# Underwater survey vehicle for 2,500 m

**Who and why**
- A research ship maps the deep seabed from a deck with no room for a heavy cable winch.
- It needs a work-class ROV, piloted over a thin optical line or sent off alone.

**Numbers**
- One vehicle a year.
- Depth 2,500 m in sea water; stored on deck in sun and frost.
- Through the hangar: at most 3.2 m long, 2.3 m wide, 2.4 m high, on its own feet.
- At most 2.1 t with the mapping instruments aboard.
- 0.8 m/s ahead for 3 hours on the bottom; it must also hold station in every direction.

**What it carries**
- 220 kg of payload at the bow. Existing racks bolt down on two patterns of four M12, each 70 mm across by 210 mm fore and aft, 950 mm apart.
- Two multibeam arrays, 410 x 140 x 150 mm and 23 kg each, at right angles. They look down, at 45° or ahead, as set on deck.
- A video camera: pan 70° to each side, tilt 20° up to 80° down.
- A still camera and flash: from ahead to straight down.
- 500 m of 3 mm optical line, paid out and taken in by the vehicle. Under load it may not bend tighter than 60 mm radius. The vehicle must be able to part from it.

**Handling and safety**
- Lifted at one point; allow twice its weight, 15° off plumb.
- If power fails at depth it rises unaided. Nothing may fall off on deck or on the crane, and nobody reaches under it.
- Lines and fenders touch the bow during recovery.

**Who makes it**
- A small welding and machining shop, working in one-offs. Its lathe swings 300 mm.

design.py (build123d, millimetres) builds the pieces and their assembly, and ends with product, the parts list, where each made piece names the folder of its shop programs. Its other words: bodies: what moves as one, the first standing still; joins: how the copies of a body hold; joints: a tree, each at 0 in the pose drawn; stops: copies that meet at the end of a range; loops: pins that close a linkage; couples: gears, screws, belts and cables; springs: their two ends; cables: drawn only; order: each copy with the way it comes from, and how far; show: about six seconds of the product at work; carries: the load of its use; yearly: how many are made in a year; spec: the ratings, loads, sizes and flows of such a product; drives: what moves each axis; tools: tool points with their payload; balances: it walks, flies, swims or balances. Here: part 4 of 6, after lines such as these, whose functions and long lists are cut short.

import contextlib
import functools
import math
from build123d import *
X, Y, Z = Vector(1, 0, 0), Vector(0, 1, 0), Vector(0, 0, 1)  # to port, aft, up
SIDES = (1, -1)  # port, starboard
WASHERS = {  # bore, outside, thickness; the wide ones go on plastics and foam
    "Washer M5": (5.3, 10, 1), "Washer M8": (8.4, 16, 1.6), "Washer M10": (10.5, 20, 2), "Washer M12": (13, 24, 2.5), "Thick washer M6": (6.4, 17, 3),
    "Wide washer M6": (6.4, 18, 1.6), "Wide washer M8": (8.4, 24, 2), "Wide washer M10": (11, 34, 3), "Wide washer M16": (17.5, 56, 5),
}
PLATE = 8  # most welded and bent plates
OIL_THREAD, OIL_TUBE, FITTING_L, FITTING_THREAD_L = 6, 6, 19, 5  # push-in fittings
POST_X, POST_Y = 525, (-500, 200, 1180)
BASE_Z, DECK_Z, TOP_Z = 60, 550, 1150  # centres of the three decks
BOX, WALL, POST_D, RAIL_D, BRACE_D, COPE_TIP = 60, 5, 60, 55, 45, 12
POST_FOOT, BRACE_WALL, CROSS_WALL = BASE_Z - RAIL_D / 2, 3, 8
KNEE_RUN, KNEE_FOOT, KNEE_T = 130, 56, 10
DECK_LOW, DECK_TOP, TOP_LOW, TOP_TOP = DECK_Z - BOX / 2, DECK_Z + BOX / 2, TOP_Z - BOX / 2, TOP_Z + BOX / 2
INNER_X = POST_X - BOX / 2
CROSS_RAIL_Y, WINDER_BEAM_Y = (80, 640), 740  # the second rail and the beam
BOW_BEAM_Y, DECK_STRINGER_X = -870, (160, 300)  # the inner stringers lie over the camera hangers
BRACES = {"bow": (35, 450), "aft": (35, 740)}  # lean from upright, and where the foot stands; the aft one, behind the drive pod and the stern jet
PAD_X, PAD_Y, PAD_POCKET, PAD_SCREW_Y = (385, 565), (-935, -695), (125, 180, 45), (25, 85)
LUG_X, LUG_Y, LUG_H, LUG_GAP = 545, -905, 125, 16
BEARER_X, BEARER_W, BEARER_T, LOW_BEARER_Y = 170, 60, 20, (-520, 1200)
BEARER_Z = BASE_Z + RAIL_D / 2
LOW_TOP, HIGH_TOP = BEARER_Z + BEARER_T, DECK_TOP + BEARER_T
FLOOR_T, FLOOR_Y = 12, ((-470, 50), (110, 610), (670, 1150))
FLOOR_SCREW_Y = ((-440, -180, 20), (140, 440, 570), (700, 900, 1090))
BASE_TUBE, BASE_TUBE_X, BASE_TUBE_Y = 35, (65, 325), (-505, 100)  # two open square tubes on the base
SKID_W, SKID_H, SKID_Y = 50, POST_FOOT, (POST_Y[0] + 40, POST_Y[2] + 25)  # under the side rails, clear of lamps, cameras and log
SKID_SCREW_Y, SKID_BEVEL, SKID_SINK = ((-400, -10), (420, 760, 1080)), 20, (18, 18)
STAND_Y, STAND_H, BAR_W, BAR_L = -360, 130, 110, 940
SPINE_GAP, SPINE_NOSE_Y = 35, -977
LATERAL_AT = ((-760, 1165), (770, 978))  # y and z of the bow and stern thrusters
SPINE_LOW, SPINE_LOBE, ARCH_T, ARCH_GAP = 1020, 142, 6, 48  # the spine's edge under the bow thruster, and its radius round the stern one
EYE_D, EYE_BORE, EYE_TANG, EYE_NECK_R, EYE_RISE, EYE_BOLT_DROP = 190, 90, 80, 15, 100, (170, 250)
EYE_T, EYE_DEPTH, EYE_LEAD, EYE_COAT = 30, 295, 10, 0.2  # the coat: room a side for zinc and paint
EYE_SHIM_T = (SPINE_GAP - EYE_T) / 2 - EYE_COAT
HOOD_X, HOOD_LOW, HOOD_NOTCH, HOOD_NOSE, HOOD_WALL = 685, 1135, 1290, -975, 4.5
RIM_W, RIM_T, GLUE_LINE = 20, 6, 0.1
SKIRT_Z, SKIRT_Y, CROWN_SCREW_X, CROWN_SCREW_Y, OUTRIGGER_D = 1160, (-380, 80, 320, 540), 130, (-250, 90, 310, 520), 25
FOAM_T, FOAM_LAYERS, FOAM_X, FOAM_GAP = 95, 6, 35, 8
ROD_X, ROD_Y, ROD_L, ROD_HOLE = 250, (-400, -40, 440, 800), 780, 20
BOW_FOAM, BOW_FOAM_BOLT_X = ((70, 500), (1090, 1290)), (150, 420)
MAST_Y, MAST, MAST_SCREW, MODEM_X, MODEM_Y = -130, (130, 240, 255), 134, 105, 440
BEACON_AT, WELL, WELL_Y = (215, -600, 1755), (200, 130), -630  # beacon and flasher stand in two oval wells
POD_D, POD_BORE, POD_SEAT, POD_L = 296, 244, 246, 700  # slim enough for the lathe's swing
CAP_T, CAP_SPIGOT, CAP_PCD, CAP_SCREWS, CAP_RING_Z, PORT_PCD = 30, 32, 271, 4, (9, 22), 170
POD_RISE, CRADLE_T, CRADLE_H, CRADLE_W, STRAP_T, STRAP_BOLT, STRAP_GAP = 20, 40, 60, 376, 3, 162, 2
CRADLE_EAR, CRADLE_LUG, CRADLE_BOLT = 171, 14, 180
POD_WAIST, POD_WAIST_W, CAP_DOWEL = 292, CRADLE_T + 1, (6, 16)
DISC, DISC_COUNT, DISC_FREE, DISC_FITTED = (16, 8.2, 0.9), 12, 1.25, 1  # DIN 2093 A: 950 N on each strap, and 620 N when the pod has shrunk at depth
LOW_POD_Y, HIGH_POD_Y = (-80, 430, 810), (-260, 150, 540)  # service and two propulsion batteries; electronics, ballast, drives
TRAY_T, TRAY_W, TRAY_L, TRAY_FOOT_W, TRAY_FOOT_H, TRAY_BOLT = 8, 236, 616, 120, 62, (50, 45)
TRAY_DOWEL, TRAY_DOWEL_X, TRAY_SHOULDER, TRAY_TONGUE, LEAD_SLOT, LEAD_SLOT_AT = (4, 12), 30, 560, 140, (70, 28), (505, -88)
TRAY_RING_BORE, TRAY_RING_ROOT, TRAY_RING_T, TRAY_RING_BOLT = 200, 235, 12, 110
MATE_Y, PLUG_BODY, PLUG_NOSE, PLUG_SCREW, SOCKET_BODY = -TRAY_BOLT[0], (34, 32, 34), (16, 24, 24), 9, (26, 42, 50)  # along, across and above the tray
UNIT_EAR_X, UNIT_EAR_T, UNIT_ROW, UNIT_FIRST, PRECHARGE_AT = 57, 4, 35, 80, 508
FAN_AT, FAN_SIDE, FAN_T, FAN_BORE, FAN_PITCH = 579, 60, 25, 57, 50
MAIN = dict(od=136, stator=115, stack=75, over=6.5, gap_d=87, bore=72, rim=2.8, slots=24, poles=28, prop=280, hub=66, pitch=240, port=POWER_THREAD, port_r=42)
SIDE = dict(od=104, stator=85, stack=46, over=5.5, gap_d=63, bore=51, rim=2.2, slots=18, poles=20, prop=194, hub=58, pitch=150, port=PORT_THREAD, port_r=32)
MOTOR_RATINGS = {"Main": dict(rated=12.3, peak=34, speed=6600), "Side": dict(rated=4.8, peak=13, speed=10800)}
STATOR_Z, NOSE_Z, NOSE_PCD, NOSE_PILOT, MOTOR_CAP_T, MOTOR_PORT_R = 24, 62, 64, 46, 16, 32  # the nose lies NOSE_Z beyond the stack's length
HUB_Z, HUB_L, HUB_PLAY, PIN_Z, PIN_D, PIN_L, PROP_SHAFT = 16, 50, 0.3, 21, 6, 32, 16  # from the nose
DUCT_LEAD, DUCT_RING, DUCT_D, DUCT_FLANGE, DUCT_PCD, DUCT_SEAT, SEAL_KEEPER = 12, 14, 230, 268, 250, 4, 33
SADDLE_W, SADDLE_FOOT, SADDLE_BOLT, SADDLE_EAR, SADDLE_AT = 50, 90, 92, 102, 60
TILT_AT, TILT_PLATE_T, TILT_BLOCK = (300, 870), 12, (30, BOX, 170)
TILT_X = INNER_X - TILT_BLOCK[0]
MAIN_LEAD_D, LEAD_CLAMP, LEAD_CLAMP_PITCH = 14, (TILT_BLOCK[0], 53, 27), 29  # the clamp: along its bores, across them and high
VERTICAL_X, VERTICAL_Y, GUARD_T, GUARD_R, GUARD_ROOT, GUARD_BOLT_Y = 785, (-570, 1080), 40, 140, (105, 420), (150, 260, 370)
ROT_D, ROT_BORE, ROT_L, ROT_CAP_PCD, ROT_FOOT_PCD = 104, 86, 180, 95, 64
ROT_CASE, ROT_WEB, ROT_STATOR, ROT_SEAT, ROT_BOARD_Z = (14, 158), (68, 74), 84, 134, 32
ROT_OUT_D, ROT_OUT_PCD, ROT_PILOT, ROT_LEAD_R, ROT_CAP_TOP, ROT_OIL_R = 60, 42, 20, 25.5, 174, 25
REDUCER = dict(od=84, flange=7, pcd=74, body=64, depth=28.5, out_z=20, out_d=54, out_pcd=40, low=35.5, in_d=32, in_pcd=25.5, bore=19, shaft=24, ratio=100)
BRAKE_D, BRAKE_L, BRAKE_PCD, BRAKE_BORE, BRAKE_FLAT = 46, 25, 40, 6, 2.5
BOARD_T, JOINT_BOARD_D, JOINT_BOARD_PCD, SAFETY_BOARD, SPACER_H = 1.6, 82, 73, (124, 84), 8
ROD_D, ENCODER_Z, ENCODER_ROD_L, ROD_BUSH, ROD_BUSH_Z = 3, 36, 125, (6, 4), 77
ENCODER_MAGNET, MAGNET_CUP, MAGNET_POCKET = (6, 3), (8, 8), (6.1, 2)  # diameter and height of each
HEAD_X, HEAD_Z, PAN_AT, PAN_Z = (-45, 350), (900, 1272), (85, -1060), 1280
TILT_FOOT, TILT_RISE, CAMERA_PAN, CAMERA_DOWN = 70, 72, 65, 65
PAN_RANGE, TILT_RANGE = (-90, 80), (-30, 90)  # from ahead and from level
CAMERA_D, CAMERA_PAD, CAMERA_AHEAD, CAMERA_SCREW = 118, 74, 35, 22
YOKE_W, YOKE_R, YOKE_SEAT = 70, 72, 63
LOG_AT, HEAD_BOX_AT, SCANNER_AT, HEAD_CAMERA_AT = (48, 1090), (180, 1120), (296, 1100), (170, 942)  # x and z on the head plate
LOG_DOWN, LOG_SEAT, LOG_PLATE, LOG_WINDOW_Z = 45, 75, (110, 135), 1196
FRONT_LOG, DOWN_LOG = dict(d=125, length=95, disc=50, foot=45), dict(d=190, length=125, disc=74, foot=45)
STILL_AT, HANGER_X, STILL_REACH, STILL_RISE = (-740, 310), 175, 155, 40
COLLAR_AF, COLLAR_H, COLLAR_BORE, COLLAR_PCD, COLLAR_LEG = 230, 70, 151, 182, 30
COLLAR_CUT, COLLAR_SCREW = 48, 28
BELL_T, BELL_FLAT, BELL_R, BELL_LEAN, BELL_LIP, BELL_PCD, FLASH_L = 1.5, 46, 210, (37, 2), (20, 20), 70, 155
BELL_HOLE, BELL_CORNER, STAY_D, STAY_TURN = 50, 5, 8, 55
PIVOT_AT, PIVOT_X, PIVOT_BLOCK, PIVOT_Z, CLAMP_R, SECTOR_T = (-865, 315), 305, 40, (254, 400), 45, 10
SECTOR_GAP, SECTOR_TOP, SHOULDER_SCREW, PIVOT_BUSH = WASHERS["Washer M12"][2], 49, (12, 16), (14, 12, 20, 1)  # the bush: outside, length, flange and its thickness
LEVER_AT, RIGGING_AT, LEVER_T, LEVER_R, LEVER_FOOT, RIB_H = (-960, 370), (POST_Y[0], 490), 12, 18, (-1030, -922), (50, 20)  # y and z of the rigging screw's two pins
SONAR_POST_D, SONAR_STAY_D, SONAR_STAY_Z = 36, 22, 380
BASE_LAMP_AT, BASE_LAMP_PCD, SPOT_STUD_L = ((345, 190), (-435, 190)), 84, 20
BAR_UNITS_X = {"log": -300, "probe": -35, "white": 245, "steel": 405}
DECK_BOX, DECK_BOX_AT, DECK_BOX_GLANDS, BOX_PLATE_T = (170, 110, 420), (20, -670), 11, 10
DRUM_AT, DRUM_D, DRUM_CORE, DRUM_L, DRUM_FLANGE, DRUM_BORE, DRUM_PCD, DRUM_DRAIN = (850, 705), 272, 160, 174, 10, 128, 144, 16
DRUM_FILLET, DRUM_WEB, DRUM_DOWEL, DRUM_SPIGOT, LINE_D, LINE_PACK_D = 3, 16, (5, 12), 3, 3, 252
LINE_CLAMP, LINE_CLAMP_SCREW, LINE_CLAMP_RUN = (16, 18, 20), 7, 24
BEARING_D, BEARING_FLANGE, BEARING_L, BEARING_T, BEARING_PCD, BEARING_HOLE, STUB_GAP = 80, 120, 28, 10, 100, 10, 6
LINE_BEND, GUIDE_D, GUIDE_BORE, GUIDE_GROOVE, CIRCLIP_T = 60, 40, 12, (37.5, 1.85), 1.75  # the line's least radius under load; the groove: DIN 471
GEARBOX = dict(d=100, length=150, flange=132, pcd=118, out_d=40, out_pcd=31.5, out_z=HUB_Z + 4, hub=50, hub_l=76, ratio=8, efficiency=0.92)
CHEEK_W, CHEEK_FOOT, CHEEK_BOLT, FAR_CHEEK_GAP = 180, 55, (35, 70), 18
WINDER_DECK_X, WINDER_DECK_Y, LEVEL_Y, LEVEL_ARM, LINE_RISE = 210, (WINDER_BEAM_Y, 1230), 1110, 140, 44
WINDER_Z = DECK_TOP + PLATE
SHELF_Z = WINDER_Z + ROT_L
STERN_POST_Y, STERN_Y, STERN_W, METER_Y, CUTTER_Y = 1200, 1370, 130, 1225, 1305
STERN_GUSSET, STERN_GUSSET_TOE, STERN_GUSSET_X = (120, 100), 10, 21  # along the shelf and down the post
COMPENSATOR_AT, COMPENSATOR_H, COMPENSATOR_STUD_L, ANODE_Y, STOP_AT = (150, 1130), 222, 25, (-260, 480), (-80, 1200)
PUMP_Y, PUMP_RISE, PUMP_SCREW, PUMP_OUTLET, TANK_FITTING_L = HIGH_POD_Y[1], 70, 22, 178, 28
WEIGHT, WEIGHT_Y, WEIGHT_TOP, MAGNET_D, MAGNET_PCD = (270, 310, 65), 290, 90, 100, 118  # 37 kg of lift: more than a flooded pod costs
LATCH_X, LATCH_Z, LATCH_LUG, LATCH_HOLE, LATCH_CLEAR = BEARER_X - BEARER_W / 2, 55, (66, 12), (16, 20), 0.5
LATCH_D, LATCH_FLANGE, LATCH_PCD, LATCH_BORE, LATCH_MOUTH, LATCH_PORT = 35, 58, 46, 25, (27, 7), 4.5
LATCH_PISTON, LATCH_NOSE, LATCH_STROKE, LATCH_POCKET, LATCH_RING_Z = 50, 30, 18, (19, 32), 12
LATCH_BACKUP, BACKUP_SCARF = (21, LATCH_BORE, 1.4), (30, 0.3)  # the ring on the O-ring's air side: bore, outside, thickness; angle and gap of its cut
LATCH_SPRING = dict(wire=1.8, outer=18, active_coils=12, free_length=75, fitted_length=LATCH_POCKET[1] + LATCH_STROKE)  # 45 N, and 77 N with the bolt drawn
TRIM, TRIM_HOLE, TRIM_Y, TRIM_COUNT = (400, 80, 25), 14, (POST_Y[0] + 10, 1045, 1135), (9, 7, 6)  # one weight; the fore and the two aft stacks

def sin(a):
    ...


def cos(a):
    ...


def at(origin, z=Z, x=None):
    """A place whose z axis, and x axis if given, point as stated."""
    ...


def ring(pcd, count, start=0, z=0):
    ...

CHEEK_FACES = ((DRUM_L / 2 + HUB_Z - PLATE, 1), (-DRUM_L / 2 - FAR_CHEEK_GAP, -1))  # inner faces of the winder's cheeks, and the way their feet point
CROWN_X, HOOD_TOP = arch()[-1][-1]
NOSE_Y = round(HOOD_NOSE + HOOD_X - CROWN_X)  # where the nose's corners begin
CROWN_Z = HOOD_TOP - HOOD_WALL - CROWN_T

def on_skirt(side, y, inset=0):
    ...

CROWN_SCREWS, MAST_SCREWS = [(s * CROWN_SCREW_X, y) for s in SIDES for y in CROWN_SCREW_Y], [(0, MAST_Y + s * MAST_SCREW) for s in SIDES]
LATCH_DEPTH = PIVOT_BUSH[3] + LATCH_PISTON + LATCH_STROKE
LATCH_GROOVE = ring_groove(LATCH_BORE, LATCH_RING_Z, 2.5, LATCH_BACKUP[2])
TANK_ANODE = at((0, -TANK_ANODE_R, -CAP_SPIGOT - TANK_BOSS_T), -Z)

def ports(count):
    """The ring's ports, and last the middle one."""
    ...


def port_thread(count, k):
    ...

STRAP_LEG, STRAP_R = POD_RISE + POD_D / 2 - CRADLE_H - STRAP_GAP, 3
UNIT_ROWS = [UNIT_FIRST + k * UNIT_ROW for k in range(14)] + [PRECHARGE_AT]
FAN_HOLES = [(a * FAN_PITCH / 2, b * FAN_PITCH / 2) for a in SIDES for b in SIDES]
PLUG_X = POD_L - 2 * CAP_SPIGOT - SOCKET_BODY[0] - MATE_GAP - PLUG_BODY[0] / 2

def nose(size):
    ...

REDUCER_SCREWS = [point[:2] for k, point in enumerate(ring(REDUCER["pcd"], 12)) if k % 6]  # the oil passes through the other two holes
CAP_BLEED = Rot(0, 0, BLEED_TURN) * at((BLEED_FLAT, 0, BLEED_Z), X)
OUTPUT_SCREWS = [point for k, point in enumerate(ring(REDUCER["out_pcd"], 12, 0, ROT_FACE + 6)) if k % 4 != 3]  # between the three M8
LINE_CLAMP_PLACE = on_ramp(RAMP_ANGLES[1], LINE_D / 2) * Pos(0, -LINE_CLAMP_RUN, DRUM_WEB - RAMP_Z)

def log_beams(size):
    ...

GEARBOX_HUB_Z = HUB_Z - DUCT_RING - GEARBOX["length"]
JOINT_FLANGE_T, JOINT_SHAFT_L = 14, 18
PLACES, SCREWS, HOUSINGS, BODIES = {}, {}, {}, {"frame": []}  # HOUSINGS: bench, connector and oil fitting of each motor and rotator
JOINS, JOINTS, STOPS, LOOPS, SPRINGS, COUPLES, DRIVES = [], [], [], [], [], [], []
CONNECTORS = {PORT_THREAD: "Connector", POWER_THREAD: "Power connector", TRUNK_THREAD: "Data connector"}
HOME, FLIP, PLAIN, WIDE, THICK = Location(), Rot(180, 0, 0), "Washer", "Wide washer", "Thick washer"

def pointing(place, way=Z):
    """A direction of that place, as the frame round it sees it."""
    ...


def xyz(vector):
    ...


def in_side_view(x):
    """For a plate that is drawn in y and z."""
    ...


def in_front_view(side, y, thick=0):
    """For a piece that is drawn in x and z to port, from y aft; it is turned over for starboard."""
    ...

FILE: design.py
class Bench:
    """Puts copies in their places, and notes their bodies, their joins and the steps. Places and ways are those of the bench's own frame."""

    def __init__(self, frame=HOME, body="frame", steps=None):
        self.frame, self.body, self.steps = frame, body, [] if steps is None else steps

    def on(self, place=HOME, body=None):
        return Bench(self.frame * place, body or self.body, self.steps)

    def copy(self, piece, place=HOME, body=None):
        PLACES.setdefault(piece, []).append(self.frame * place)
        name = f"{piece}-{len(PLACES[piece])}"
        BODIES.setdefault(body or self.body, []).append(name)
        return name

    def step(self, names, *moves):
        """The moves lead from the place outward."""
        moves = [pointing(self.frame, move) for move in moves or [Z * 100]]
        way = {"path": [xyz(move) for move in moves]} if len(moves) > 1 else {"from": xyz(moves[0].normalized()), "travel": round(moves[0].length)}
        self.steps.append({"put": names, **way})

    def put(self, piece, place=HOME, *moves, **joins):
        return self.put_all(piece, [place], *moves, **joins)[0]

    def put_all(self, piece, places, *moves, **joins):
        names = [self.copy(piece, place) for place in places]
        self.step(names, *moves)
        JOINS.extend([name, other, how] for how, others in joins.items() for other in others for name in names)
        return names

    def unit(self, parts, *moves):
        """The parts of one bought unit: (piece, place) or (piece, place, body)."""
        names = [self.copy(*part) for part in parts]
        self.step(names, *moves)
        return names

    def screw_in(self, piece, places, *moves):
        """Pieces whose moves are given in their own frames; those that lie alike go in one step."""
        rows = {}
        for place in places:
            rows.setdefault(str([xyz(pointing(place, move)) for move in moves]), []).append(place)
        return [name for row in rows.values() for name in self.put_all(piece, row, *[pointing(row[0], move) for move in moves])]

    def fasten(self, piece, d, places, washer, moves):
        """Screws or nuts, each on a washer of that kind if one is named."""
        places = [place if isinstance(place, Location) else Pos(place) for place in places]
        if washer:
            self.screw_in(f"{washer} M{d}", places, *moves)
            places = [place * Pos(0, 0, WASHERS[f"{washer} M{d}"][2]) for place in places]
        return self.screw_in(piece, places, *moves)

    def screws(self, d, length, places, washer=None, kind="Screw", out=None):
        piece = f"{kind} M{d}x{length}"
        SCREWS[piece] = (d, length)
        return self.fasten(piece, d, places, washer, out or [Z * (length + 10)])

    def nuts(self, d, places, washer, *moves):
        self.fasten(f"Lock nut M{d}", d, places, washer, moves)

    def bolts(self, d, length, places, grip, washers=(None, None), out=None, nut_out=None):
        """Screws through that much, each with a lock nut."""
        self.screws(d, length, places, washers[0], out=out)
        self.nuts(d, [place * Pos(0, 0, -grip) * FLIP for place in places], washers[1], *nut_out or [Z * (length - grip + 10)])

    @contextlib.contextmanager
    def group(self, name, place, *moves, body=None):
        """Built aside, then put in as one."""
        aside = Bench(self.frame * place, body or self.body)
        yield aside
        self.steps.append({"group": name, "steps": aside.steps})
        self.step(["@" + name], *moves)

    def hinge(self, name, moves, way=Z, **more):
        JOINTS.append({"name": name, "type": "hinge", "on": self.body, "moves": moves, "at": xyz(self.frame.position), "axis": xyz(pointing(self.frame, way)), **more})


LOG_ROOT = at((LOG_AT[0], SPINE_NOSE_Y - PLATE, LOG_AT[1]), -Y, X) * Rot(LOG_DOWN, 0, 0)
LOG_PLACE = LOG_ROOT * Pos(0, LOG_SEAT, PLATE) * Rot(0, 0, 90)


def latch_seat(side):
    """On a latch lug's outer face, z outward."""
    return at((side * (LATCH_X + LATCH_LUG[1]), WEIGHT_Y, LATCH_Z), X * side, Y * side)


def weld_frame(bench):
    """Base, deck and top deck, then the plates, spines and lifting arch."""
    corners = [(s, y) for s in SIDES for y in POST_Y]
    rails = {s: [] for s in SIDES}
    for s in SIDES:
        fore = bench.put("Fore rail", at((s * POST_X, POST_Y[0], BASE_Z), Y, -X * s), X * s * 100)
        rails[s] = [fore, bench.put("Aft rail", at((s * POST_X, POST_Y[1], BASE_Z), Y, -X * s), X * s * 100)]
        if s > 0:
            ends = [bench.put("End rail", at((-way * POST_X, y, BASE_Z), X * way, Y * way), -X * 100) for y, way in ((POST_Y[0], 1), (POST_Y[2], -1))]
            cross = bench.put_all("Cross rail", [at((-POST_X, y, BASE_Z), X, Z) for y in CROSS_RAIL_Y], -X * 100)
    JOINS.extend([cross[k], rails[s][k], "weld"] for s in SIDES for k in (0, 1))
    meets = lambda s: ([ends[0], rails[s][0]], rails[s], [ends[1], rails[s][1]])
    posts = {(s, y): bench.put("Lower post", Pos(s * POST_X, y, POST_FOOT), Z * 100, weld=meets(s)[POST_Y.index(y)]) for s, y in corners}
    for s in SIDES:
        for k, y, way in ((0, POST_Y[0], 1), (1, POST_Y[2], -1)):
            bench.put_all("Bolt sleeve", [Pos(s * POST_X, along, SKID_H) for along in SKID_SCREW_Y[k]], weld=[rails[s][k]])
            bench.put("Knee", at((s * POST_X - way * KNEE_T / 2, y + way * POST_D / 2, BEARER_Z), X * way, Y * way), Y * way * 50, weld=[posts[s, y], rails[s][k]])
    low = bench.put_all("Low bearer", [Pos(s * BEARER_X, 0, BEARER_Z) for s in SIDES], Z * 50, weld=ends + cross)
    bench.put("Magnet bridge", Pos(0, WEIGHT_Y, LOW_TOP - PLATE), Z * 50, weld=low)
    bench.put_all("Base tube", [at((x, BASE_TUBE_Y[0], BEARER_Z + BASE_TUBE / 2), Y, X) for x in BASE_TUBE_X], Z * 50, weld=[ends[0], cross[0]])
    for s, bearer in zip(SIDES, low):
        bench.put("Latch lug", latch_seat(s) * Pos(0, 0, -LATCH_LUG[1]), -Z * 70, weld=[bearer])
    stands = [bench.put("Stand", Pos(s * BEARER_X, STAND_Y, LOW_TOP), weld=[bearer]) for s, bearer in zip(SIDES, low)]
    bench.put("Instrument bar", Pos(0, STAND_Y, LOW_TOP + STAND_H), weld=stands)

    deck = [bench.put("Deck rail", at((s * POST_X, PAD_Y[1], DECK_Z), Y, X), weld=[posts[s, y] for y in POST_Y]) for s in SIDES]
    beams = bench.put_all("Cross beam", [at((-INNER_X, y, DECK_Z), X, Y) for y in (*POST_Y, WINDER_BEAM_Y)], weld=deck)
    pads = [bench.put("Corner pad", at((s * sum(PAD_X) / 2, sum(PAD_Y) / 2, DECK_LOW), Z, X * s), weld=[rail]) for s, rail in zip(SIDES, deck)]
    bow = bench.put("Bow beam", at((-PAD_X[0], BOW_BEAM_Y, DECK_Z), X, Y), weld=pads)
    stringers = {s * x: bench.put("Deck stringer", at((s * x, BOW_BEAM_Y + BOX / 2, DECK_Z), Y, X), weld=[bow, beams[0]]) for x in DECK_STRINGER_X for s in SIDES}
    bench.put("Box plate", Pos(0, DECK_BOX_AT[1], DECK_TOP), weld=[stringers[s * DECK_STRINGER_X[0]] for s in SIDES])
    bench.put("Rigging lug", in_side_view(-LEVER_T / 2), -Z * 60, weld=beams[:1])
    bench.put_all("High bearer", [Pos(s * BEARER_X, 0, DECK_TOP) for s in SIDES], weld=[beams[0], beams[1], beams[3]])
    winder = bench.put("Winder deck", Pos(0, 0, DECK_TOP), weld=beams[2:])
    stern = bench.put("Stern post", Pos(0, STERN_POST_Y, WINDER_Z), weld=[winder])
    shelf = bench.put("Stern shelf", at((0, STERN_Y, SHELF_Z), Z, -Y), weld=[stern])
    bench.put_all("Stern gusset", [at((s * STERN_GUSSET_X - PLATE / 2, STERN_POST_Y + BOX / 2, SHELF_Z), X, Y) for s in SIDES], Y * 150, weld=[stern, shelf])
    for s, pad in zip(SIDES, pads):
        bench.put_all("Anchor lug", [at((s * LUG_X + x, LUG_Y, DECK_TOP), X, Y) for x in (LUG_GAP / 2, -LUG_GAP / 2 - PLATE)], weld=[pad])
        bench.put("Hanger", at((s * HANGER_X - TILT_PLATE_T * (s > 0), *STILL_AT), X, Y), -Z * 100, weld=[bow, stringers[s * DECK_STRINGER_X[0]], beams[0]])
        post = bench.put("Sonar post", Pos(s * PIVOT_X, PIVOT_AT[0], PIVOT_Z[1]), -Z * 100, weld=[bow])
        block = bench.put("Pivot block", Pos(s * PIVOT_X, PIVOT_AT[0]), -Z * 100, weld=[post])
        bench.put("Sonar stay", at((s * (PIVOT_X - PIVOT_BLOCK / 2), PIVOT_AT[0], SONAR_STAY_Z), Z - X * s, -Z - X * s), -Y * 100, weld=[block, bow])

    uppers = {(s, y): bench.put("Upper post", Pos(s * POST_X, y, DECK_TOP), weld=[deck[SIDES.index(s)]]) for s, y in corners}
    tops = [bench.put(name, at((s * POST_X, POST_Y[0] - BOX / 2, TOP_Z), Y, X), weld=[uppers[s, y] for y in POST_Y]) for s, name in zip(SIDES, ("Port top rail", "Starboard top rail"))]
    roof = [bench.put("Cross beam" if k else "Top bow beam", at((-INNER_X, y, TOP_Z), X, Y), weld=tops) for k, y in enumerate(POST_Y)]
    for s, rail, y in zip(SIDES, tops, VERTICAL_Y):
        bench.put_all("Bolt sleeve", [Pos(s * POST_X, y + s * along, TOP_LOW) for along in GUARD_BOLT_Y], weld=[rail])
    bench.put_all("Bolt sleeve", [at((s * x, POST_Y[0] - BOX / 2, TOP_Z), Y) for s in SIDES for x in BOW_FOAM_BOLT_X], -Y * 100, weld=roof[:1])
    for k, name in enumerate(("Fore stringer", "Aft stringer")):
        bench.put_all(name, [at((s * ROD_X, POST_Y[k] + BOX / 2, TOP_Z), Y, X) for s in SIDES], weld=roof[k:k + 2])
    for k, s in enumerate(SIDES, 1):
        bench.put_all("Rod sleeve", [Pos(s * ROD_X, y, TOP_LOW) for y in ROD_Y[2:]], weld=[f"Aft stringer-{k}"])
    for s, under, over in zip(SIDES, deck, tops):
        for name, (lean, foot) in BRACES.items():
            start, way, out, ties = ((s * foot, POST_Y[0]), -X * s, -Y, [beams[0], roof[0]]) if name == "bow" else ((s * POST_X, foot), Y, X * s, [under, over])
            bench.put(f"{name.title()} brace", at((*start, DECK_TOP), Z * cos(lean) + way * sin(lean), way * cos(lean) - Z * sin(lean)), out * 100, weld=ties)
        block = bench.put("Tilt block", Pos(s * (INNER_X + TILT_X) / 2, POST_Y[1], TILT_AT[1]), -X * s * 100, weld=[uppers[s, POST_Y[1]]])
        bench.put("Tilt plate", at((s * TILT_X, *TILT_AT), -X * s, Y), -X * s * 100, weld=[block])
        bench.put_all("Outrigger", [on_skirt(s, y, HOOD_WALL) for y in SKIRT_Y], X * s * 50, weld=[over])

    spines = bench.put_all("Spine", [in_side_view(SPINE_GAP / 2), in_side_view(-SPINE_GAP / 2 - PLATE)], Z * 400, weld=roof)
    head = bench.put("Head plate", in_front_view(1, SPINE_NOSE_Y - PLATE, PLATE), -Y * 100, weld=spines)
    bench.put("Log plate", LOG_ROOT, -Y * 100, weld=[head])
    bench.put("Pan shelf", Pos(*PAN_AT, HEAD_Z[1]), weld=[head])
    arches = [bench.put("Arch plate", in_front_view(s, y, ARCH_T), X * s * 700, weld=[spine, roof[1]]) for s, spine in zip(SIDES, spines) for y in (POST_Y[1] - ARCH_GAP / 2 - ARCH_T, POST_Y[1] + ARCH_GAP / 2)]
    bench.put("Crown plate", Pos(0, 0, CROWN_Z), weld=spines + arches)
    bench.put("Beacon bar", at((0, *BEACON_AT[1:]), Z, Y), weld=spines)
    bench.put("Band", Pos(0, POST_Y[1]), Z * 750, weld=arches)

    bench.put("Lifting eye", at((-EYE_T / 2, POST_Y[1], HOOD_TOP + EYE_RISE), X, Y), Z * 320)
    bench.put_all("Eye shim", [at((x, POST_Y[1], HOOD_TOP), X, Y) for x in (SPINE_GAP / 2 - EYE_SHIM_T, -SPINE_GAP / 2)], Z * 520)
    for drop, window in zip(EYE_BOLT_DROP, (330, 430)):
        bench.bolts(20, 80, [at((SPINE_GAP / 2 + PLATE, POST_Y[1], HOOD_TOP - drop), X, Y)], SPINE_GAP + 2 * PLATE, out=[Z * window, X * 1300], nut_out=[Z * window, X * 1300])
    for s in SIDES:
        lug = bench.on(at((s * LUG_X, LUG_Y, DECK_TOP + LUG_H), X * s))
        lug.put("Anchor bush", Pos(0, 0, 0.1 - LUG_GAP / 2), pointing(lug.frame.inverse()) * 60)
        lug.bolts(12, 50, [Pos(0, 0, LUG_GAP / 2 + PLATE)], LUG_GAP + 2 * PLATE)
    bench.screw_in("Anode", [at((s * BEARER_X, y, DECK_TOP), -Z) for s in SIDES for y in ANODE_Y], Z * 120)


def fit_oil_ports(cap, fitting, bleed):
    cap.screw_in("Oil fitting", [fitting], Z * 20)
    cap.screws(OIL_THREAD, 8, [bleed], kind="Sealing screw")


def build_rotator(bench, name, span, speed, pose=0, way=Z):
    """An oil-filled joint that stands on z = 0; gives the bench of its output face."""
    turned_by, fast = Rot(0, 0, pose), f"{name} motor"
    seat, web = Pos(0, 0, ROT_SEAT), Pos(0, 0, ROT_WEB[0])
    case = bench.put("Rotator case")
    stator = bench.put("Servo stator", Pos(0, 0, ROT_STATOR), glue=[case])
    with bench.group(f"{name} gearing", HOME, Z * 120) as core:
        _, slow, quick = core.unit([("Reducer housing", seat), ("Reducer output", seat * turned_by, name), ("Reducer input", seat, fast)])
        shaft = core.on(body=fast)
        with shaft.group(f"{name} hub", HOME, -Z * 20) as bushed:
            hub = bushed.put("Rotor hub")
            bushed.put("Rod bush", Pos(0, 0, ROD_BUSH_Z), Z * 30, press=[hub])
        shaft.screws(3, 20, [at(p, -Z) for p in ring(REDUCER["in_pcd"], 3, 0, ROT_STATOR - 2)])
        rotor = shaft.put("Servo rotor", Pos(0, 0, ROT_STATOR), -Z * 50, glue=[hub])
    bench.screws(3, 12, [(x, y, ROT_SEAT + REDUCER["flange"]) for x, y in REDUCER_SCREWS])
    output = bench.on(turned_by, name)
    flange = output.put("Rotator output", HOME, Z * 30)
    output.screws(3, 10, OUTPUT_SCREWS, kind="Sealing screw")
    bench.unit([("Brake body", web), ("Brake disc", web, fast)], -Z * 70)
    bench.screws(3, 30, [at(p, -Z) for p in ring(BRAKE_PCD, 3, 90, ROT_WEB[0] - BRAKE_L)])
    rod_end = Pos(0, 0, ENCODER_Z + ENCODER_MAGNET[1])
    rod = output.put("Encoder rod", rod_end, -Z * 160, glue=[flange])
    cup = output.put("Magnet cup", rod_end * Pos(0, 0, -MAGNET_POCKET[1]), -Z * 40, glue=[rod])
    output.put("Encoder magnet", Pos(0, 0, ENCODER_Z), -Z * 40, glue=[cup])
    with bench.group(f"{name} cap", HOME, Z * 50) as lid:
        cap = lid.put("Rotator cap")
        lid.put("Rotator seal", Pos(0, 0, ROT_CAP_TOP) * FLIP, Z * 20, press=[cap])
        lid.put("O-ring 82x2.5", Pos(0, 0, ROT_CASE[1] - 6), -Z * 20)
        lid.screws(4, 8, [CAP_BLEED], kind="Sealing screw")
    bench.screws(4, 25, ring(ROT_CAP_PCD, 4, 0, ROT_CAP_TOP))
    with bench.group(f"{name} foot", HOME, -Z * 40) as foot:
        foot.put("Rotator foot")
        foot.put("O-ring 82x2.5", Pos(0, 0, ROT_CASE[0] + 7), Z * 20)
        foot.screw_in("Connector", [FLIP], Z * 30)
        oil = [Pos(s * ROT_OIL_R, 0) * FLIP for s in SIDES]
        fit_oil_ports(foot, *oil)
        foot.put("Joint board", Pos(0, 0, ROT_BOARD_Z), Z * 20)
        foot.screws(3, 8, ring(JOINT_BOARD_PCD, 3, 90, ROT_BOARD_Z + BOARD_T))
    bench.screws(4, 16, [at(p, -Z) for p in ring(ROT_CAP_PCD, 4, 0, 6)])
    HOUSINGS[name] = bench, FLIP, oil[0]
    bench.hinge(name, name, way, range=span)
    bench.hinge(fast, fast, way)
    COUPLES.append({"follows": fast, "drive": name, "ratio": -REDUCER["ratio"], "between": [quick, slow], "unit": True})
    DRIVES.append({"joint": name, "by": [stator, rotor], "rated": 24, "peak": 54, "speed": speed, "brake": True})
    return bench.on(Pos(0, 0, ROT_L) * turned_by, name)


def screw_rotator(foot, plate, out=None):
    foot.screws(6, plate + 8, [at(p, -Z) for p in ring(ROT_FOOT_PCD, 4, 45, -plate)], out=out)


def fit_rotator(bench, place, plate, name, span, speed, pose=0, way=Z, moves=(Z * 80,), out=None):
    """Builds a rotator, screws it to a plate, and gives the bench of its output face."""
    with bench.on(place).group(f"{name} rotator", HOME, *moves) as aside:
        output = build_rotator(aside, name, span, speed, pose, way)
    screw_rotator(bench.on(place), plate, out)
    return Bench(output.frame, name, bench.steps)


def build_motor(bench, size, name):
    """An oil-filled motor whose nose is z = 0; gives its stator and rotor, and their ratings."""
    kind, n, races = "Main" if size is MAIN else "Side", nose(size), []
    bench = bench.on(Pos(0, 0, -n))
    case = bench.put(f"{kind} motor case")
    stator = bench.put(f"{kind} stator", Pos(0, 0, STATOR_Z), -Z * 100, glue=[case])
    with bench.group(f"{name} rotor", HOME, -Z * 250, body=name) as spindle:
        shaft = spindle.put(f"{kind} motor shaft")
        rotor = spindle.put(f"{kind} rotor", Pos(0, 0, STATOR_Z), -Z * 100, glue=[shaft])
        for z, way in ((0, -Z * 30), (n - 26, Z * 130)):
            inner, outer = spindle.unit([("Bearing inner ring", Pos(0, 0, z)), ("Bearing outer ring", Pos(0, 0, z), bench.body)], way)
            JOINS.append([inner, shaft, "press"])
            races.append(outer)
    bench.put("Motor seal", Pos(0, 0, n + 2) * FLIP, Z * 110, press=[case])
    with bench.group(f"{name} cap", HOME, -Z * 30) as lid:
        lid.put(f"{kind} motor cap", press=races[:1])
        lid.put(f"O-ring {size['stator'] - 3}x2.5", Pos(0, 0, 6), Z * 20)
        lead, anode, *oil = [Pos(x, y, -MOTOR_CAP_T) * FLIP for x, y in ((size["port_r"], 0), (-MOTOR_PORT_R, 0), (0, MOTOR_PORT_R), (0, -MOTOR_PORT_R))]
        lid.screw_in(CONNECTORS[size["port"]], [lead], Z * 30)
        lid.screw_in("Small anode", [anode], Z * 20)
        fit_oil_ports(lid, *oil)
    HOUSINGS[name] = bench, lead, oil[0]
    bench.screws(4, 25, [at(p, -Z) for p in ring(size["od"] - 9, 4, 45, -MOTOR_CAP_T)])
    bench.on(body=name).put("Drive pin", at((0, -PIN_L / 2, n + PIN_Z), Y), Y * 40, press=[shaft])
    bench.hinge(name, name)
    return {"by": [stator, rotor], **MOTOR_RATINGS[kind]}


def build_thruster(bench, size, name, propeller):
    DRIVES.append({"joint": name, **build_motor(bench, size, name)})
    bench.put("Main duct" if size is MAIN else "Side duct", HOME, Z * 110)
    bench.screws(5, 16, ring(NOSE_PCD, 4, 45, PLATE), PLAIN)
    shaft = bench.on(body=name)
    shaft.put(propeller, Pos(0, 0, HUB_Z), Z * 110)
    shaft.nuts(12, [Pos(0, 0, HUB_Z + HUB_L + HUB_PLAY)], PLAIN, Z * 110)


def fit_side_thruster(bench, name, seat, *moves):
    """The seat's z points from the plate's face through the plate."""
    place = seat * Pos(0, 0, DUCT_SEAT)
    with bench.group(f"{name} thruster", place, *moves) as aside:
        build_thruster(aside, SIDE, name, "Side propeller")
    seats = [at(p, -Z) for p in ring(DUCT_PCD, 4, 45, -DUCT_LEAD - 1)]
    if name.endswith("lateral"):
        bench.on(place).screws(6, 20, seats, WIDE)
    else:
        bench.on(place).bolts(6, 65, seats, DUCT_LEAD + 1 - DUCT_SEAT + GUARD_T, (WIDE, WIDE))


def last(piece):
    return f"{piece}-{len(PLACES[piece])}"

def fit_thrusters(bench):
    for s, side in zip(SIDES, ("port", "starboard")):
        output = fit_rotator(bench, at((s * TILT_X, *TILT_AT), X * s, -Z * s), TILT_PLATE_T, f"{side} tilt", [-90, 90], 60, way=Z * s)
        body = output.on(at((0, 0, SADDLE_FOOT), Y, Z))
        saddle = body.put("Saddle", HOME, X * 30)
        output.screws(8, 20, ring(ROT_OUT_PCD, 3, 90, PLATE))
        with body.group(f"{side} thruster", Pos(0, 0, nose(MAIN) - SADDLE_AT), X * 200) as aside:
            build_thruster(aside, MAIN, f"{side} propeller", f"{side.title()} propeller")
        clamp = body.put("Saddle clamp", HOME, X * 100)
        body.screws(8, 35, [at((19, t * SADDLE_BOLT, 0), X) for t in SIDES])
        JOINS.extend([last("Main motor case"), half, "clamp"] for half in (saddle, clamp))
        block = bench.on(at((s * (INNER_X + TILT_X) / 2, POST_Y[1] - BOX / 2, TILT_AT[1]), -Y, X * s))
        block.put("Lead clamp", HOME, Z * 30)
        block.screws(8, 45, [(0, 0, LEAD_CLAMP[2])], WIDE)
    for s, side, y in zip(SIDES, ("port", "starboard"), VERTICAL_Y):
        guard = bench.on(at((s * VERTICAL_X, y, TOP_LOW - GUARD_T), Z, X * s))
        guard.put("Thruster guard", HOME, X * 250)
        guard.bolts(10, 120, [Pos(POST_X - VERTICAL_X, along, GUARD_T + BOX) for along in GUARD_BOLT_Y], GUARD_T + BOX, (PLAIN, WIDE), nut_out=[Z * 22, -X * 90])
        fit_side_thruster(bench, f"{side} vertical", at((s * VERTICAL_X, y, TOP_LOW), -Z, Y * s), Z * 120)


def fit_lateral_thrusters(bench):
    for end, where, moves in zip(("bow", "stern"), LATERAL_AT, ([X * 110], [X * 700])):
        fit_side_thruster(bench, f"{end} lateral", at((SPINE_GAP / 2 + PLATE, *where), -X, -Z), *moves)


TRAY_PLACE, SOCKET_PLACE = at((0, -TRAY_T / 2, -CAP_SPIGOT), Y, -Z), at((MATE_Y, TRAY_BOLT[1], -CAP_SPIGOT), -Z, -X)
RING_PLACE, LEAK_PROBE_PLACE = at((TRAY_SHOULDER, 0, TRAY_T / 2), X, Y), Pos(0, -TRAY_RING_BOLT) * FLIP


def load_tray(cap, units):
    """Units are (piece, row, face): face 1 is the top."""
    tray = cap.on(TRAY_PLACE)
    tray.put("Tray", HOME, X * 30)
    tray.screws(6, 20, [at((TRAY_T, s * TRAY_BOLT[0], TRAY_BOLT[1] + TRAY_T / 2), X) for s in SIDES])
    ears = {1: [], -1: []}
    for piece, row, face in units:
        place = at((UNIT_ROWS[row], 0, TRAY_T * (face > 0)), Z * face, X)
        if piece == "Safety board":
            posts = [place * Pos(a * UNIT_ROW, b * UNIT_EAR_X) for a in SIDES for b in SIDES]
            tray.put_all("Board spacer", posts, Z * 20)
            tray.put(piece, place * Pos(0, 0, SPACER_H), Z * 20)
            tray.screws(4, 16, [post * Pos(0, 0, SPACER_H + BOARD_T) for post in posts])
        else:
            tray.put(piece, place, Z * face * 30)
            ears[face] += [place * Pos(0, s * UNIT_EAR_X, UNIT_EAR_T) for s in SIDES]
    tray.screws(4, 10, ears[1] + ears[-1])
    tray.put("Fan", Pos(FAN_AT, 0, TRAY_T), Z * 30)
    tray.screws(4, 30, [(FAN_AT + x, y, TRAY_T + FAN_T) for x, y in FAN_HOLES])
    with tray.group(f"ring of {last('Tray')}", RING_PLACE, X * 70) as end:
        end.put("Tray ring")
        end.put("O-ring 235x5", Pos(0, 0, TRAY_RING_T / 2), Z * 20)
        end.screw_in("Leak probe", [LEAK_PROBE_PLACE], Z * 20)
    tray.on(RING_PLACE).screws(4, 20, ring(2 * TRAY_RING_BOLT, 2, 0, TRAY_RING_T))
    tray.put("Tray plug", Pos(PLUG_X, MATE_Y, TRAY_T), X * 60)
    tray.screws(4, 40, [(PLUG_X + s * PLUG_SCREW, MATE_Y, TRAY_T + PLUG_BODY[2]) for s in SIDES])


PRECHARGE_UNIT = ("Precharge unit", UNIT_ROWS.index(PRECHARGE_AT), 1)
DRIVE_UNITS = [*[("Motor drive", 3 * k + (face > 0), face) for face in SIDES for k in range(4)], ("Contactor", 12, -1), ("Insulation monitor", 13, 1), PRECHARGE_UNIT]
SAFETY_UNIT = ("Safety board", 12, 1)
CONTROL_UNITS = [("Computer", 1, 1), ("Computer", 5, 1), ("Inertial unit", 9, 1), SAFETY_UNIT, ("Converter", 0, -1), ("Converter", 3, -1), ("Multiplexer", 7, -1), ("Fuse box", 10, -1), ("Contactor", 12, -1)]
PODS = {  # y, the bearers' top, the leads at the starboard and at the port cap, and what is inside
    "service battery": (LOW_POD_Y[0], LOW_TOP, (0, 1), "Service battery"),
    "fore battery": (LOW_POD_Y[1], LOW_TOP, (0, 1), "Propulsion battery"),
    "aft battery": (LOW_POD_Y[2], LOW_TOP, (1, 0), "Propulsion battery"),
    "drives": (HIGH_POD_Y[2], HIGH_TOP, (6, 6), DRIVE_UNITS),
    "ballast": (HIGH_POD_Y[1], HIGH_TOP, (0, 1), None),
    "electronics": (HIGH_POD_Y[0], HIGH_TOP, (9, 10), CONTROL_UNITS),
}
CAPS = {0: "Battery cap", 1: "Battery cap", 6: "Drive cap", 9: "Electronics cap", 10: "Trunk cap"}
FIBRE_PORT, SUPPLY_PORT = ("electronics", -1, 6), ("electronics", 1, 9)


def pod_end(name, side):
    """The place of a pod's cap."""
    y, floor, *_ = PODS[name]
    return at((side * POD_L / 2, y, floor + POD_RISE + POD_D / 2), X * side, Y * side)


def close_pod(pod, name, side):
    """Each cap is wired on the bench. The port one carries the tray; the starboard one a socket, which the tray's plug enters as ring and dowels lead it home."""
    _, _, counts, load = PODS[name]
    end, count, wired = pod_end(name, side), counts[side > 0], isinstance(load, list)
    with pod.group(f"{name} cap {side}", end, X * side * (POD_L if side > 0 and wired else 60)) as cap:
        lid = cap.put(CAPS[count] if load else "Tank cap")
        cap.put_all("O-ring 238x5", [Pos(0, 0, -z) for z in CAP_RING_Z], -Z * 40)
        if count < len(ports(count)):
            cap.put("Relief valve", Pos(0, 0, CAP_T), Z * 30)
        special = {FIBRE_PORT: "Fibre connector", SUPPLY_PORT: "Supply connector"}
        kinds = [special.get((name, side, k), CONNECTORS[port_thread(count, k)]) if load else "Hose fitting" for k in range(count)]
        for kind in sorted(set(kinds)):
            cap.screw_in(kind, [Pos(point) for point, its in zip(ports(count), kinds) if its == kind], Z * 30)
        if not load:
            cap.screw_in("Small anode", [TANK_ANODE], Z * 20)
        if wired:
            cap.put_all("Tray dowel", [Pos(s * TRAY_DOWEL_X, TRAY_BOLT[1], -CAP_SPIGOT - TRAY_DOWEL[1] / 2) for s in SIDES], -Z * 20, press=[lid])
            if side > 0:
                load_tray(cap, load)
            else:
                cap.put("Tray socket", SOCKET_PLACE, -Z * 20)
                cap.on(SOCKET_PLACE).screws(6, 20, [(0, 0, TRAY_T)])
    pod.on(end).screws(8, 45, ring(CAP_PCD, CAP_SCREWS, 45, CAP_T))
    pod.on(end).screw_in("Small anode", [Pos(point) for point in ring(CAP_PCD, 2, 0, CAP_T)], Z * 20)


def fit_pods(bench):
    """The low pods slide in from the side; the high ones come in by the fore bay and slide aft. Both trays draw out to port in the vehicle, the drives' with the main thruster tilted upright."""
    for name, (y, floor, counts, load) in PODS.items():
        moves = [Z * 85, Y * math.copysign(20, y - PUMP_Y) * (y < LOW_POD_Y[2]), X * 1000] if floor == LOW_TOP else [Y * (HIGH_POD_Y[0] - y), X * 1000]
        with bench.group(f"{name} pod", HOME, *[move for move in moves if move.length]) as pod:
            centre = Vector(0, y, floor + POD_RISE + POD_D / 2)
            tube = pod.put("Pod tube", at(centre, X, Y))
            for side in SIDES[::-1]:
                pod.on(pod_end(name, side)).put("Cap dowel", Pos(0, CAP_PCD / 2, -CAP_DOWEL[1] / 2), Z * 20, press=[tube])
                if side > 0 and isinstance(load, str):
                    pod.put(load, at(centre, X * (1 if counts[1] else -1), Y), X * 720)
                close_pod(pod, name, side)
            seats = [s * BEARER_X - CRADLE_T / 2 for s in SIDES]
            pod.put_all("Pod cradle", [at((x, y, floor), X, Y) for x in seats], -Z * 80, clamp=[tube])
            pod.put_all("Pod strap", [at(centre + X * x, X, Y) for x in seats], Z * 280, clamp=[tube])
            plain, sprung = [[Pos(s * BEARER_X, y + t * STRAP_BOLT, centre.Z - STRAP_LEG + STRAP_T) for s in SIDES] for t in SIDES]
            pod.screws(8, 20, plain)
            pod.put_all("Spring stack", sprung, Z * 35)
            pod.screws(8, 30, [ear * Pos(0, 0, DISC_COUNT * DISC_FITTED) for ear in sprung])
        bench.screws(8, 30, [(s * BEARER_X, y + t * CRADLE_BOLT, floor + CRADLE_LUG) for s in SIDES for t in SIDES], out=[Z * (340 if floor == LOW_TOP else 900)])
    bench.put("Ballast pipe", Pos(0, PUMP_Y), X * 38, -Z * 800, crimp=[last("Hose fitting"), last("Ballast pump")])


def fit_instrument(bench, place, reach, parts, *moves, out=None):
    """An instrument on a plate's face, and its two screws from behind."""
    on_plate = bench.on(place)
    on_plate.unit(parts, *moves or [Z * 70])
    on_plate.screws(6, 20, [at((0, s * reach, -PLATE), -Z, Y * s) for s in SIDES], out=out)


def log_parts(name, size):
    return [(name, HOME), *[(f"{name} face", beam) for beam in log_beams(size)]]


def on_bar(x):
    return at((x, STAND_Y, LOW_TOP + STAND_H), -Z, X)


BASE_LAMPS = [at((x, y, BEARER_Z), -Z, X) for x, y in BASE_LAMP_AT]


def fit_base(bench):
    """Drop magnet, pump and instruments."""
    bench.put("Drop magnet", Pos(0, WEIGHT_Y, WEIGHT_TOP), Z * 30, Y * 50, X * 700)
    bench.on(Pos(0, WEIGHT_Y)).screws(6, 16, ring(MAGNET_PCD, 4, 45, LOW_TOP + PLATE), out=[Z * 130, Y * 100, X * 700])
    bench.put("Ballast pump", Pos(0, PUMP_Y, LOW_TOP), Z * 30, -Y * 150, X * 800)
    bench.screws(10, 25, [(s * BEARER_X, PUMP_Y + PUMP_SCREW, LOW_TOP + 12) for s in SIDES])
    for name, x in BAR_UNITS_X.items():
        parts = log_parts("Down log", DOWN_LOG) if name == "log" else [("Water probe" if name == "probe" else "Auxiliary camera", HOME)]
        fit_instrument(bench, on_bar(x), DOWN_LOG["foot"] if name == "log" else 22, parts, Z * 280)


TRIM_STUD_L = [count * TRIM[2] + 2 * BEARER_T for count in TRIM_COUNT]


def fit_latch(seat, name, lug):
    """Holds the drop weight on deck, on the crane and near the surface, with nobody's hand on it."""
    shoulder, pocket = Pos(0, 0, PIVOT_BUSH[3]), Pos(0, 0, LATCH_DEPTH - LATCH_SPRING["fitted_length"])
    bush = seat.put("Pivot bush", HOME, Z * 20, press=[lug])
    with seat.group(name, HOME, Z * 40, -Y * 100) as latch:
        body = latch.put("Latch body")
        spring = latch.put("Latch spring", pocket, -Z * 80)
        with latch.group(f"{name} bolt", shoulder, -Z * 60, body=name) as piston:
            bolt = piston.put("Latch bolt")
            piston.put("Back-up ring", Pos(0, 0, LATCH_GROOVE[-1][1] - LATCH_BACKUP[2]), -Z * 50)
            piston.put("O-ring 21x2.5", Pos(0, 0, LATCH_RING_Z), -Z * 50)
    seat.screws(5, 20, ring(LATCH_PCD, 2, 0, PLATE), out=[Z * 100])
    start, end = (xyz((seat.frame * place).position) for place in (Pos(0, 0, LATCH_DEPTH), pocket))
    JOINTS.append({"name": name, "type": "slide", "on": "frame", "moves": name, "at": xyz(seat.frame.position), "axis": xyz(pointing(seat.frame)), "range": [0, LATCH_STROKE], "holds_by": "load"})
    STOPS.extend([{"joint": name, "at": 0, "between": [bolt, bush]}, {"joint": name, "at": LATCH_STROKE, "between": [bolt, body]}])
    SPRINGS.append({"copy": spring, "from": ["frame", start], "to": [name, end]})


def fit_floor(bench):
    """Floor, skids, drop weight and trim weights."""
    for bay, name in enumerate(("Fore floor", "Middle floor", "Aft floor")):
        with bench.group(name.lower(), HOME, -Z * 250) if bay == 1 else contextlib.nullcontext(bench) as floor:
            floor.put(name, Pos(0, 0, BEARER_Z - FLOOR_T), -Z * 100)
            for place in BASE_LAMPS * (bay == 1):
                floor.on(place).unit([("Base lamp", HOME), ("Base lens", Pos(0, 0, 34))], -Z * 80)
                floor.on(place).bolts(6, 30, [Pos(p) for p in ring(BASE_LAMP_PCD, 2, 90, FLOOR_T)], FLOOR_T + PLATE, (WIDE, None))
        bench.screws(6, 25, [at((s * BEARER_X, y, BEARER_Z - FLOOR_T), -Z) for s in SIDES for y in FLOOR_SCREW_Y[bay]], THICK, out=[Z * 100])
    for s in SIDES:
        bench.put("Skid", Pos(s * POST_X, 0), -Z * 50)
        seats = [at((s * POST_X, y, SKID_SINK[1]), -Z, X * s) for row in SKID_SCREW_Y for y in row]
        bench.bolts(8, 90, seats, SKID_H + BOX - SKID_SINK[1], (PLAIN, PLAIN), nut_out=[Z * 20, X * 100])
    bench.put("Drop weight", Pos(0, WEIGHT_Y, WEIGHT_TOP - WEIGHT[2]), -Z * 120, magnet=[last("Drop magnet")])
    for k, (s, side) in enumerate(zip(SIDES, ("port", "starboard")), 1):
        fit_latch(bench.on(latch_seat(s)), f"{side} latch", f"Latch lug-{k}")
    for y, count in zip(TRIM_Y, TRIM_COUNT):
        end, floor, out = ("Fore", HIGH_TOP, [-Y * (TRIM[1] + 2), X * 900]) if y < 0 else ("Aft", LOW_TOP, [Y * 300])
        top, proud = floor + count * TRIM[2], BEARER_T + 2
        spare = (TRIM_COUNT[y > 0] - count) * TRIM[2]  # the aft studs are all alike, so the lower stack has room for one more
        bench.put_all(f"{end} trim stud", [Pos(s * BEARER_X, y, top + spare + proud) for s in SIDES], Z * proud, *out)
        for k in range(count):
            bench.put("Trim weight", Pos(0, y, floor + k * TRIM[2]), Z * ((count - k) * TRIM[2] + spare + proud + 0.5), *out)
        bench.nuts(12, [Pos(s * BEARER_X, y, top) for s in SIDES], PLAIN, Z * (30 + spare), *out)


def fit_fairlead(bench, piece, place):
    """The place lies on the plate's face, z outward and y toward the bend."""
    lead = bench.on(place).put(piece, HOME, Z * 55)
    bench.on(place).put("Circlip", Pos(0, 0, -PLATE - CIRCLIP_T - 0.25), -Z * 45, snap=[lead])


def fit_winder(bench):
    cheeks = [at((x, DRUM_AT[0], WINDER_Z), Z, X * way) for x, way in CHEEK_FACES]
    noses = [at((x + way * PLATE, *DRUM_AT), -X * way, Z) for x, way in CHEEK_FACES]
    gear, motor_nose = GEARBOX, Pos(0, 0, -GEARBOX["length"] - DUCT_RING)
    with bench.group("winder", HOME, Z * 40, -Y * 340, X * 900) as winder:
        near = winder.on(noses[0])
        with near.group("winder drive", motor_nose) as motor:
            drive = build_motor(motor, SIDE, "drum motor")
            motor.put("Gearbox adapter", HOME, Z * 110)
            motor.screws(5, 16, ring(NOSE_PCD, 4, 45, PLATE))
        _, slow, quick = near.unit([("Gearbox case", HOME), ("Gearbox output", HOME, "drum"), ("Gearbox input", Pos(0, 0, GEARBOX_HUB_Z), "drum motor")], Z * 110)
        near.screws(6, 20, ring(gear["pcd"], 4, 45, PLATE - gear["length"]))
        near.hinge("drum", "drum")
        COUPLES.append({"follows": "drum motor", "drive": "drum", "ratio": gear["ratio"], "between": [quick, slow], "unit": True})
        torques = {word: math.floor(drive[word] * gear["ratio"] * gear["efficiency"]) for word in ("rated", "peak")}
        DRIVES.append({"joint": "drum", "by": drive["by"], **torques, "speed": drive["speed"] // gear["ratio"], "brake": True})
        winder.put("Winder cheek", cheeks[0], -X * 110)
        near.screws(5, 16, ring(NOSE_PCD, 4, 45, PLATE))
        drum = near.on(Pos(0, 0, HUB_Z), "drum")
        with drum.group("drum", HOME, Z * 30) as spool:
            core = spool.put("Drum")
            spool.put_all("Drum dowel", [Pos(p) for p in ring(gear["out_pcd"], 2, 90, gear["out_z"] - HUB_Z - DRUM_DOWEL[1] / 2)], -Z * 20, press=[core])
            spool.put("Line clamp", LINE_CLAMP_PLACE, Z * 200)
            spool.screws(4, 30, [LINE_CLAMP_PLACE * Pos(-LINE_CLAMP_SCREW, 0, LINE_CLAMP[2])], out=[Z * 200])
        drum.screws(5, 20, ring(gear["out_pcd"], 6, 0, DRUM_WEB), PLAIN, out=[Z * 200])
        drum.put("Drum end", Pos(0, 0, DRUM_L), Z * 30)
        drum.screws(5, 20, ring(DRUM_PCD, 3, 0, DRUM_L + PLATE))
    bench.put("Winder cheek", cheeks[1], -X * 150)
    bench.screws(8, 16, [cheek * Pos(CHEEK_BOLT[0], s * CHEEK_BOLT[1], PLATE) for cheek in cheeks for s in SIDES])
    far = bench.on(noses[1] * FLIP)
    with far.group("drum bearing", HOME, Z * 50) as bearing:
        housing = bearing.put("Drum bearing")
        bearing.put("Stub bush", HOME, -Z * 20, press=[housing])
    far.screws(6, 20, ring(BEARING_PCD, 4, 45, BEARING_T), THICK, out=[Z * 150])
    far.on(Pos(0, 0, BEARING_L) * FLIP).unit([("Rotary joint body", HOME), ("Rotary joint rotor", HOME, "drum")], -Z * 50)
    far.screws(5, 25, ring(NOSE_PCD, 4, 45, BEARING_L + JOINT_FLANGE_T), out=[Z * 150])
    line = drum.copy("Line")
    bench.steps.append({"put": [line], "in_place": "wound"})
    JOINS.append([line, last("Drum"), "linked"])
    output = fit_rotator(bench, Pos(0, LEVEL_Y, WINDER_Z) * Rot(0, 0, 90), PLATE, "level wind", [-36, 36], 30, moves=(Z * 70, -X * 60, -Y * 900), out=[Z * 100])
    with output.group("level arm", Pos(-LEVEL_ARM, 0), Z * 100) as arm:
        arm.put("Level arm")
        fit_fairlead(arm, "Line guide", at((0, 0, LINE_RISE), -X, Y))
    output.screws(8, 20, ring(ROT_OUT_PCD, 3, 90, PLATE))
    fit_fairlead(bench, "Bell mouth", at((0, STERN_Y, SHELF_Z + LINE_RISE), Y, X))
    for piece, y in (("Line meter", METER_Y), ("Line cutter", CUTTER_Y)):
        unit = bench.on(at((0, y, SHELF_Z + PLATE), Z, Y))
        unit.put(piece, HOME, Z * 120)
        unit.screws(4, 12, [(0, s * UNIT_EAR_X, UNIT_EAR_T) for s in SIDES])
    feet = [Pos(s * COMPENSATOR_AT[0], COMPENSATOR_AT[1], WINDER_Z) for s in SIDES]
    bench.put_all("Compensator", feet, Z * 30, Y * 400)
    bench.nuts(12, [foot * Pos(0, 0, -PLATE) * FLIP for foot in feet], None, Z * 80)
    bench.put("Stop switch", Pos(*STOP_AT, WINDER_Z), Z * 20, Y * 300)


def fit_float(bench):
    """Foam on its rods, and the bow blocks on their bolts."""
    for s in SIDES:
        bench.put("Bow foam", in_front_view(s, POST_Y[0] - BOX / 2 - FOAM_T, FOAM_T), Z * 250, X * s * 700)
        bolts = [at((s * x, POST_Y[0] + BOX / 2, TOP_Z), Y, -X) for x in BOW_FOAM_BOLT_X]
        bench.bolts(10, 180, bolts, BOX + FOAM_T, (PLAIN, WIDE), out=[Z * 190, Y * 60, -X * s * 700], nut_out=[Z * 40])
        flat = lambda z: at((0, 0, z + FOAM_T * (s < 0)), Z * s, X * s)
        for end, out in (("Fore", [-Y * 15, X * s * 700]), ("Aft", [Y * 1100])):
            for layer in range(FOAM_LAYERS):
                bench.put(f"{end} foam {layer + 1}", flat(TOP_TOP + layer * FOAM_T), *([] if layer else [Z * 20]), *out)
        bench.put("Keel foam", flat(TOP_LOW - FOAM_T), -Z * 100)
    for piece, row, low in (("Tie rod", ROD_Y[:2], TOP_LOW - FOAM_T), ("Aft tie rod", ROD_Y[2:], TOP_LOW)):
        rods = [Pos(s * ROD_X, y) for s in SIDES for y in row]
        faces = [Pos(0, 0, TOP_TOP + FOAM_LAYERS * FOAM_T), Pos(0, 0, low) * FLIP]
        bench.put_all(piece, [rod * faces[0] * Pos(0, 0, 27) for rod in rods], Z * 850)
        bench.nuts(16, [rod * face for face in faces for rod in rods], WIDE, Z * 40)


def fit_hoods(bench):
    with bench.group("fore hood", HOME, Z * 750) as hood:
        snout = hood.put("Nose hood", HOME, -Y * 50, weld=[hood.put("Fore hood")])
        hood.put("Nose rim", Pos(0, NOSE_Y - 0.5, HOOD_NOTCH - GLUE_LINE - RIM_T), -Z * 50, glue=[snout])
    bench.put("Aft hood", HOME, Z * 750)
    bench.screws(8, 20, [*[(x, y, HOOD_TOP) for x, y in CROWN_SCREWS], *[on_skirt(s, y) for s in SIDES for y in SKIRT_Y]], WIDE, "Button screw")
    bench.unit([("Mast", Pos(0, MAST_Y, HOOD_TOP)), ("Aerial", Pos(0, MAST_Y, HOOD_TOP + MAST[2]))], Z * 60)
    bench.screws(8, 25, [(x, y, HOOD_TOP + PLATE) for x, y in MAST_SCREWS])
    bench.put("Modem", Pos(MODEM_X, MODEM_Y, HOOD_TOP), Z * 30)
    for s, piece in zip(SIDES, ("Beacon", "Flasher")):
        bench.put(piece, Pos(s * BEACON_AT[0], BEACON_AT[1], BEACON_AT[2] + BEARER_T), Z * 120)


def on_head_plate(x, z):
    return at((x, SPINE_NOSE_Y - PLATE, z), -Y, X)


def fit_head_instruments(bench):
    fit_instrument(bench, LOG_PLACE, FRONT_LOG["foot"], log_parts("Front log", FRONT_LOG), out=[Z * 24, X * 400])
    fit_instrument(bench, on_head_plate(*HEAD_BOX_AT), 115, [("Head junction box", HOME)])
    fit_instrument(bench, on_head_plate(*SCANNER_AT), 45, [("Scanning sonar", HOME)])
    fit_instrument(bench, on_head_plate(*HEAD_CAMERA_AT), 22, [("Head camera", HOME)])
    box = bench.on(Pos(*DECK_BOX_AT, DECK_TOP + BOX_PLATE_T))
    box.put("Deck junction box", HOME, Z * 5, X * 800)
    box.screws(8, 16, [(0, s * (DECK_BOX[1] / 2 + 14), PLATE) for s in SIDES])


def fit_video_camera(bench):
    """Pan, tilt and camera go on the shelf as one. With the camera turned ahead, the hood lifts off behind them."""
    shelf, face = bench.on(Pos(*PAN_AT, PAN_Z)), Pos(0, 0, 135)
    with shelf.group("camera head", HOME, Z * 70, -Y * 400) as head:
        pan = build_rotator(head, "camera pan", [end - CAMERA_PAN for end in PAN_RANGE], 60, CAMERA_PAN)
        pan.put("Tilt bracket", Pos(-TILT_FOOT - PLATE, 0), Z * 20)
        pan.screws(8, 20, ring(ROT_OUT_PCD, 3, 90, PLATE))
        tilt = fit_rotator(pan, at((-TILT_FOOT, 0, TILT_RISE), X, Y), PLATE, "camera tilt", [end - CAMERA_DOWN for end in TILT_RANGE], 60, 90 + CAMERA_DOWN)
        with tilt.group("video camera", HOME, Z * 5, X * 150) as yoke:
            yoke.put("Camera foot", at((YOKE_R, 0, PLATE), -Z, -X))
            yoke.on(at((YOKE_R + CAMERA_PAD, CAMERA_AHEAD, PLATE - YOKE_SEAT), Y, X)).unit([("Video camera", HOME), ("Video dome", face), ("Video shade", face)], X * 50)
            yoke.screws(8, 16, [at((YOKE_R - PLATE, s * CAMERA_SCREW, PLATE - YOKE_SEAT), -X) for s in SIDES])
        tilt.screws(8, 20, ring(ROT_OUT_PCD, 3, 90, PLATE))
    screw_rotator(shelf, PLATE)


def fit_still_camera(bench):
    """The camera to port and its flash to starboard."""
    for s, name in zip(SIDES, ("still camera", "flash")):
        output = fit_rotator(bench, at((s * HANGER_X, *STILL_AT), X * s, Y * s), TILT_PLATE_T, name, [0, 90], 30, way=-Z * s)
        collar = output.on(at((0, STILL_RISE, STILL_REACH), Y, Z))
        with output.group(f"{name} collar", HOME, Z * 30) as cradle:
            cradle.put("Collar leg")
            cradle.put("Camera collar", at((0, STILL_RISE, STILL_REACH), Y, Z))
            cradle.screws(8, 55, [at((t * COLLAR_SCREW, STILL_RISE + COLLAR_H / 2, 0), -Z) for t in SIDES], WIDE)
        output.screws(8, 45, ring(ROT_OUT_PCD, 3, 90, COLLAR_LEG), WIDE)
        with collar.group(f"{name} unit", FLIP, -Z * 140) as unit:
            if s > 0:
                unit.unit([("Still camera", HOME), ("Still lens ring", Pos(0, 0, 112)), ("Still dome", Pos(0, 0, 164))])
            else:
                floor = Pos(0, 0, FLASH_L + BELL_T)
                unit.unit([("Flash body", HOME), ("Flash head", HOME), ("Flash neck", HOME), ("Flash glass", Pos(0, 0, FLASH_L))])
                with unit.group("reflector", floor, Z * 120) as bell:
                    shell = bell.put("Flash reflector")
                    for k in range(3):
                        bell.on(Rot(0, 0, STAY_TURN + 120 * k)).put("Reflector stay", HOME, X * 30, weld=[shell])
                unit.on(floor).screws(4, 12, ring(BELL_PCD, 3))
        collar.screws(8, 80, ring(COLLAR_PCD, 4, 45, COLLAR_H), WIDE)
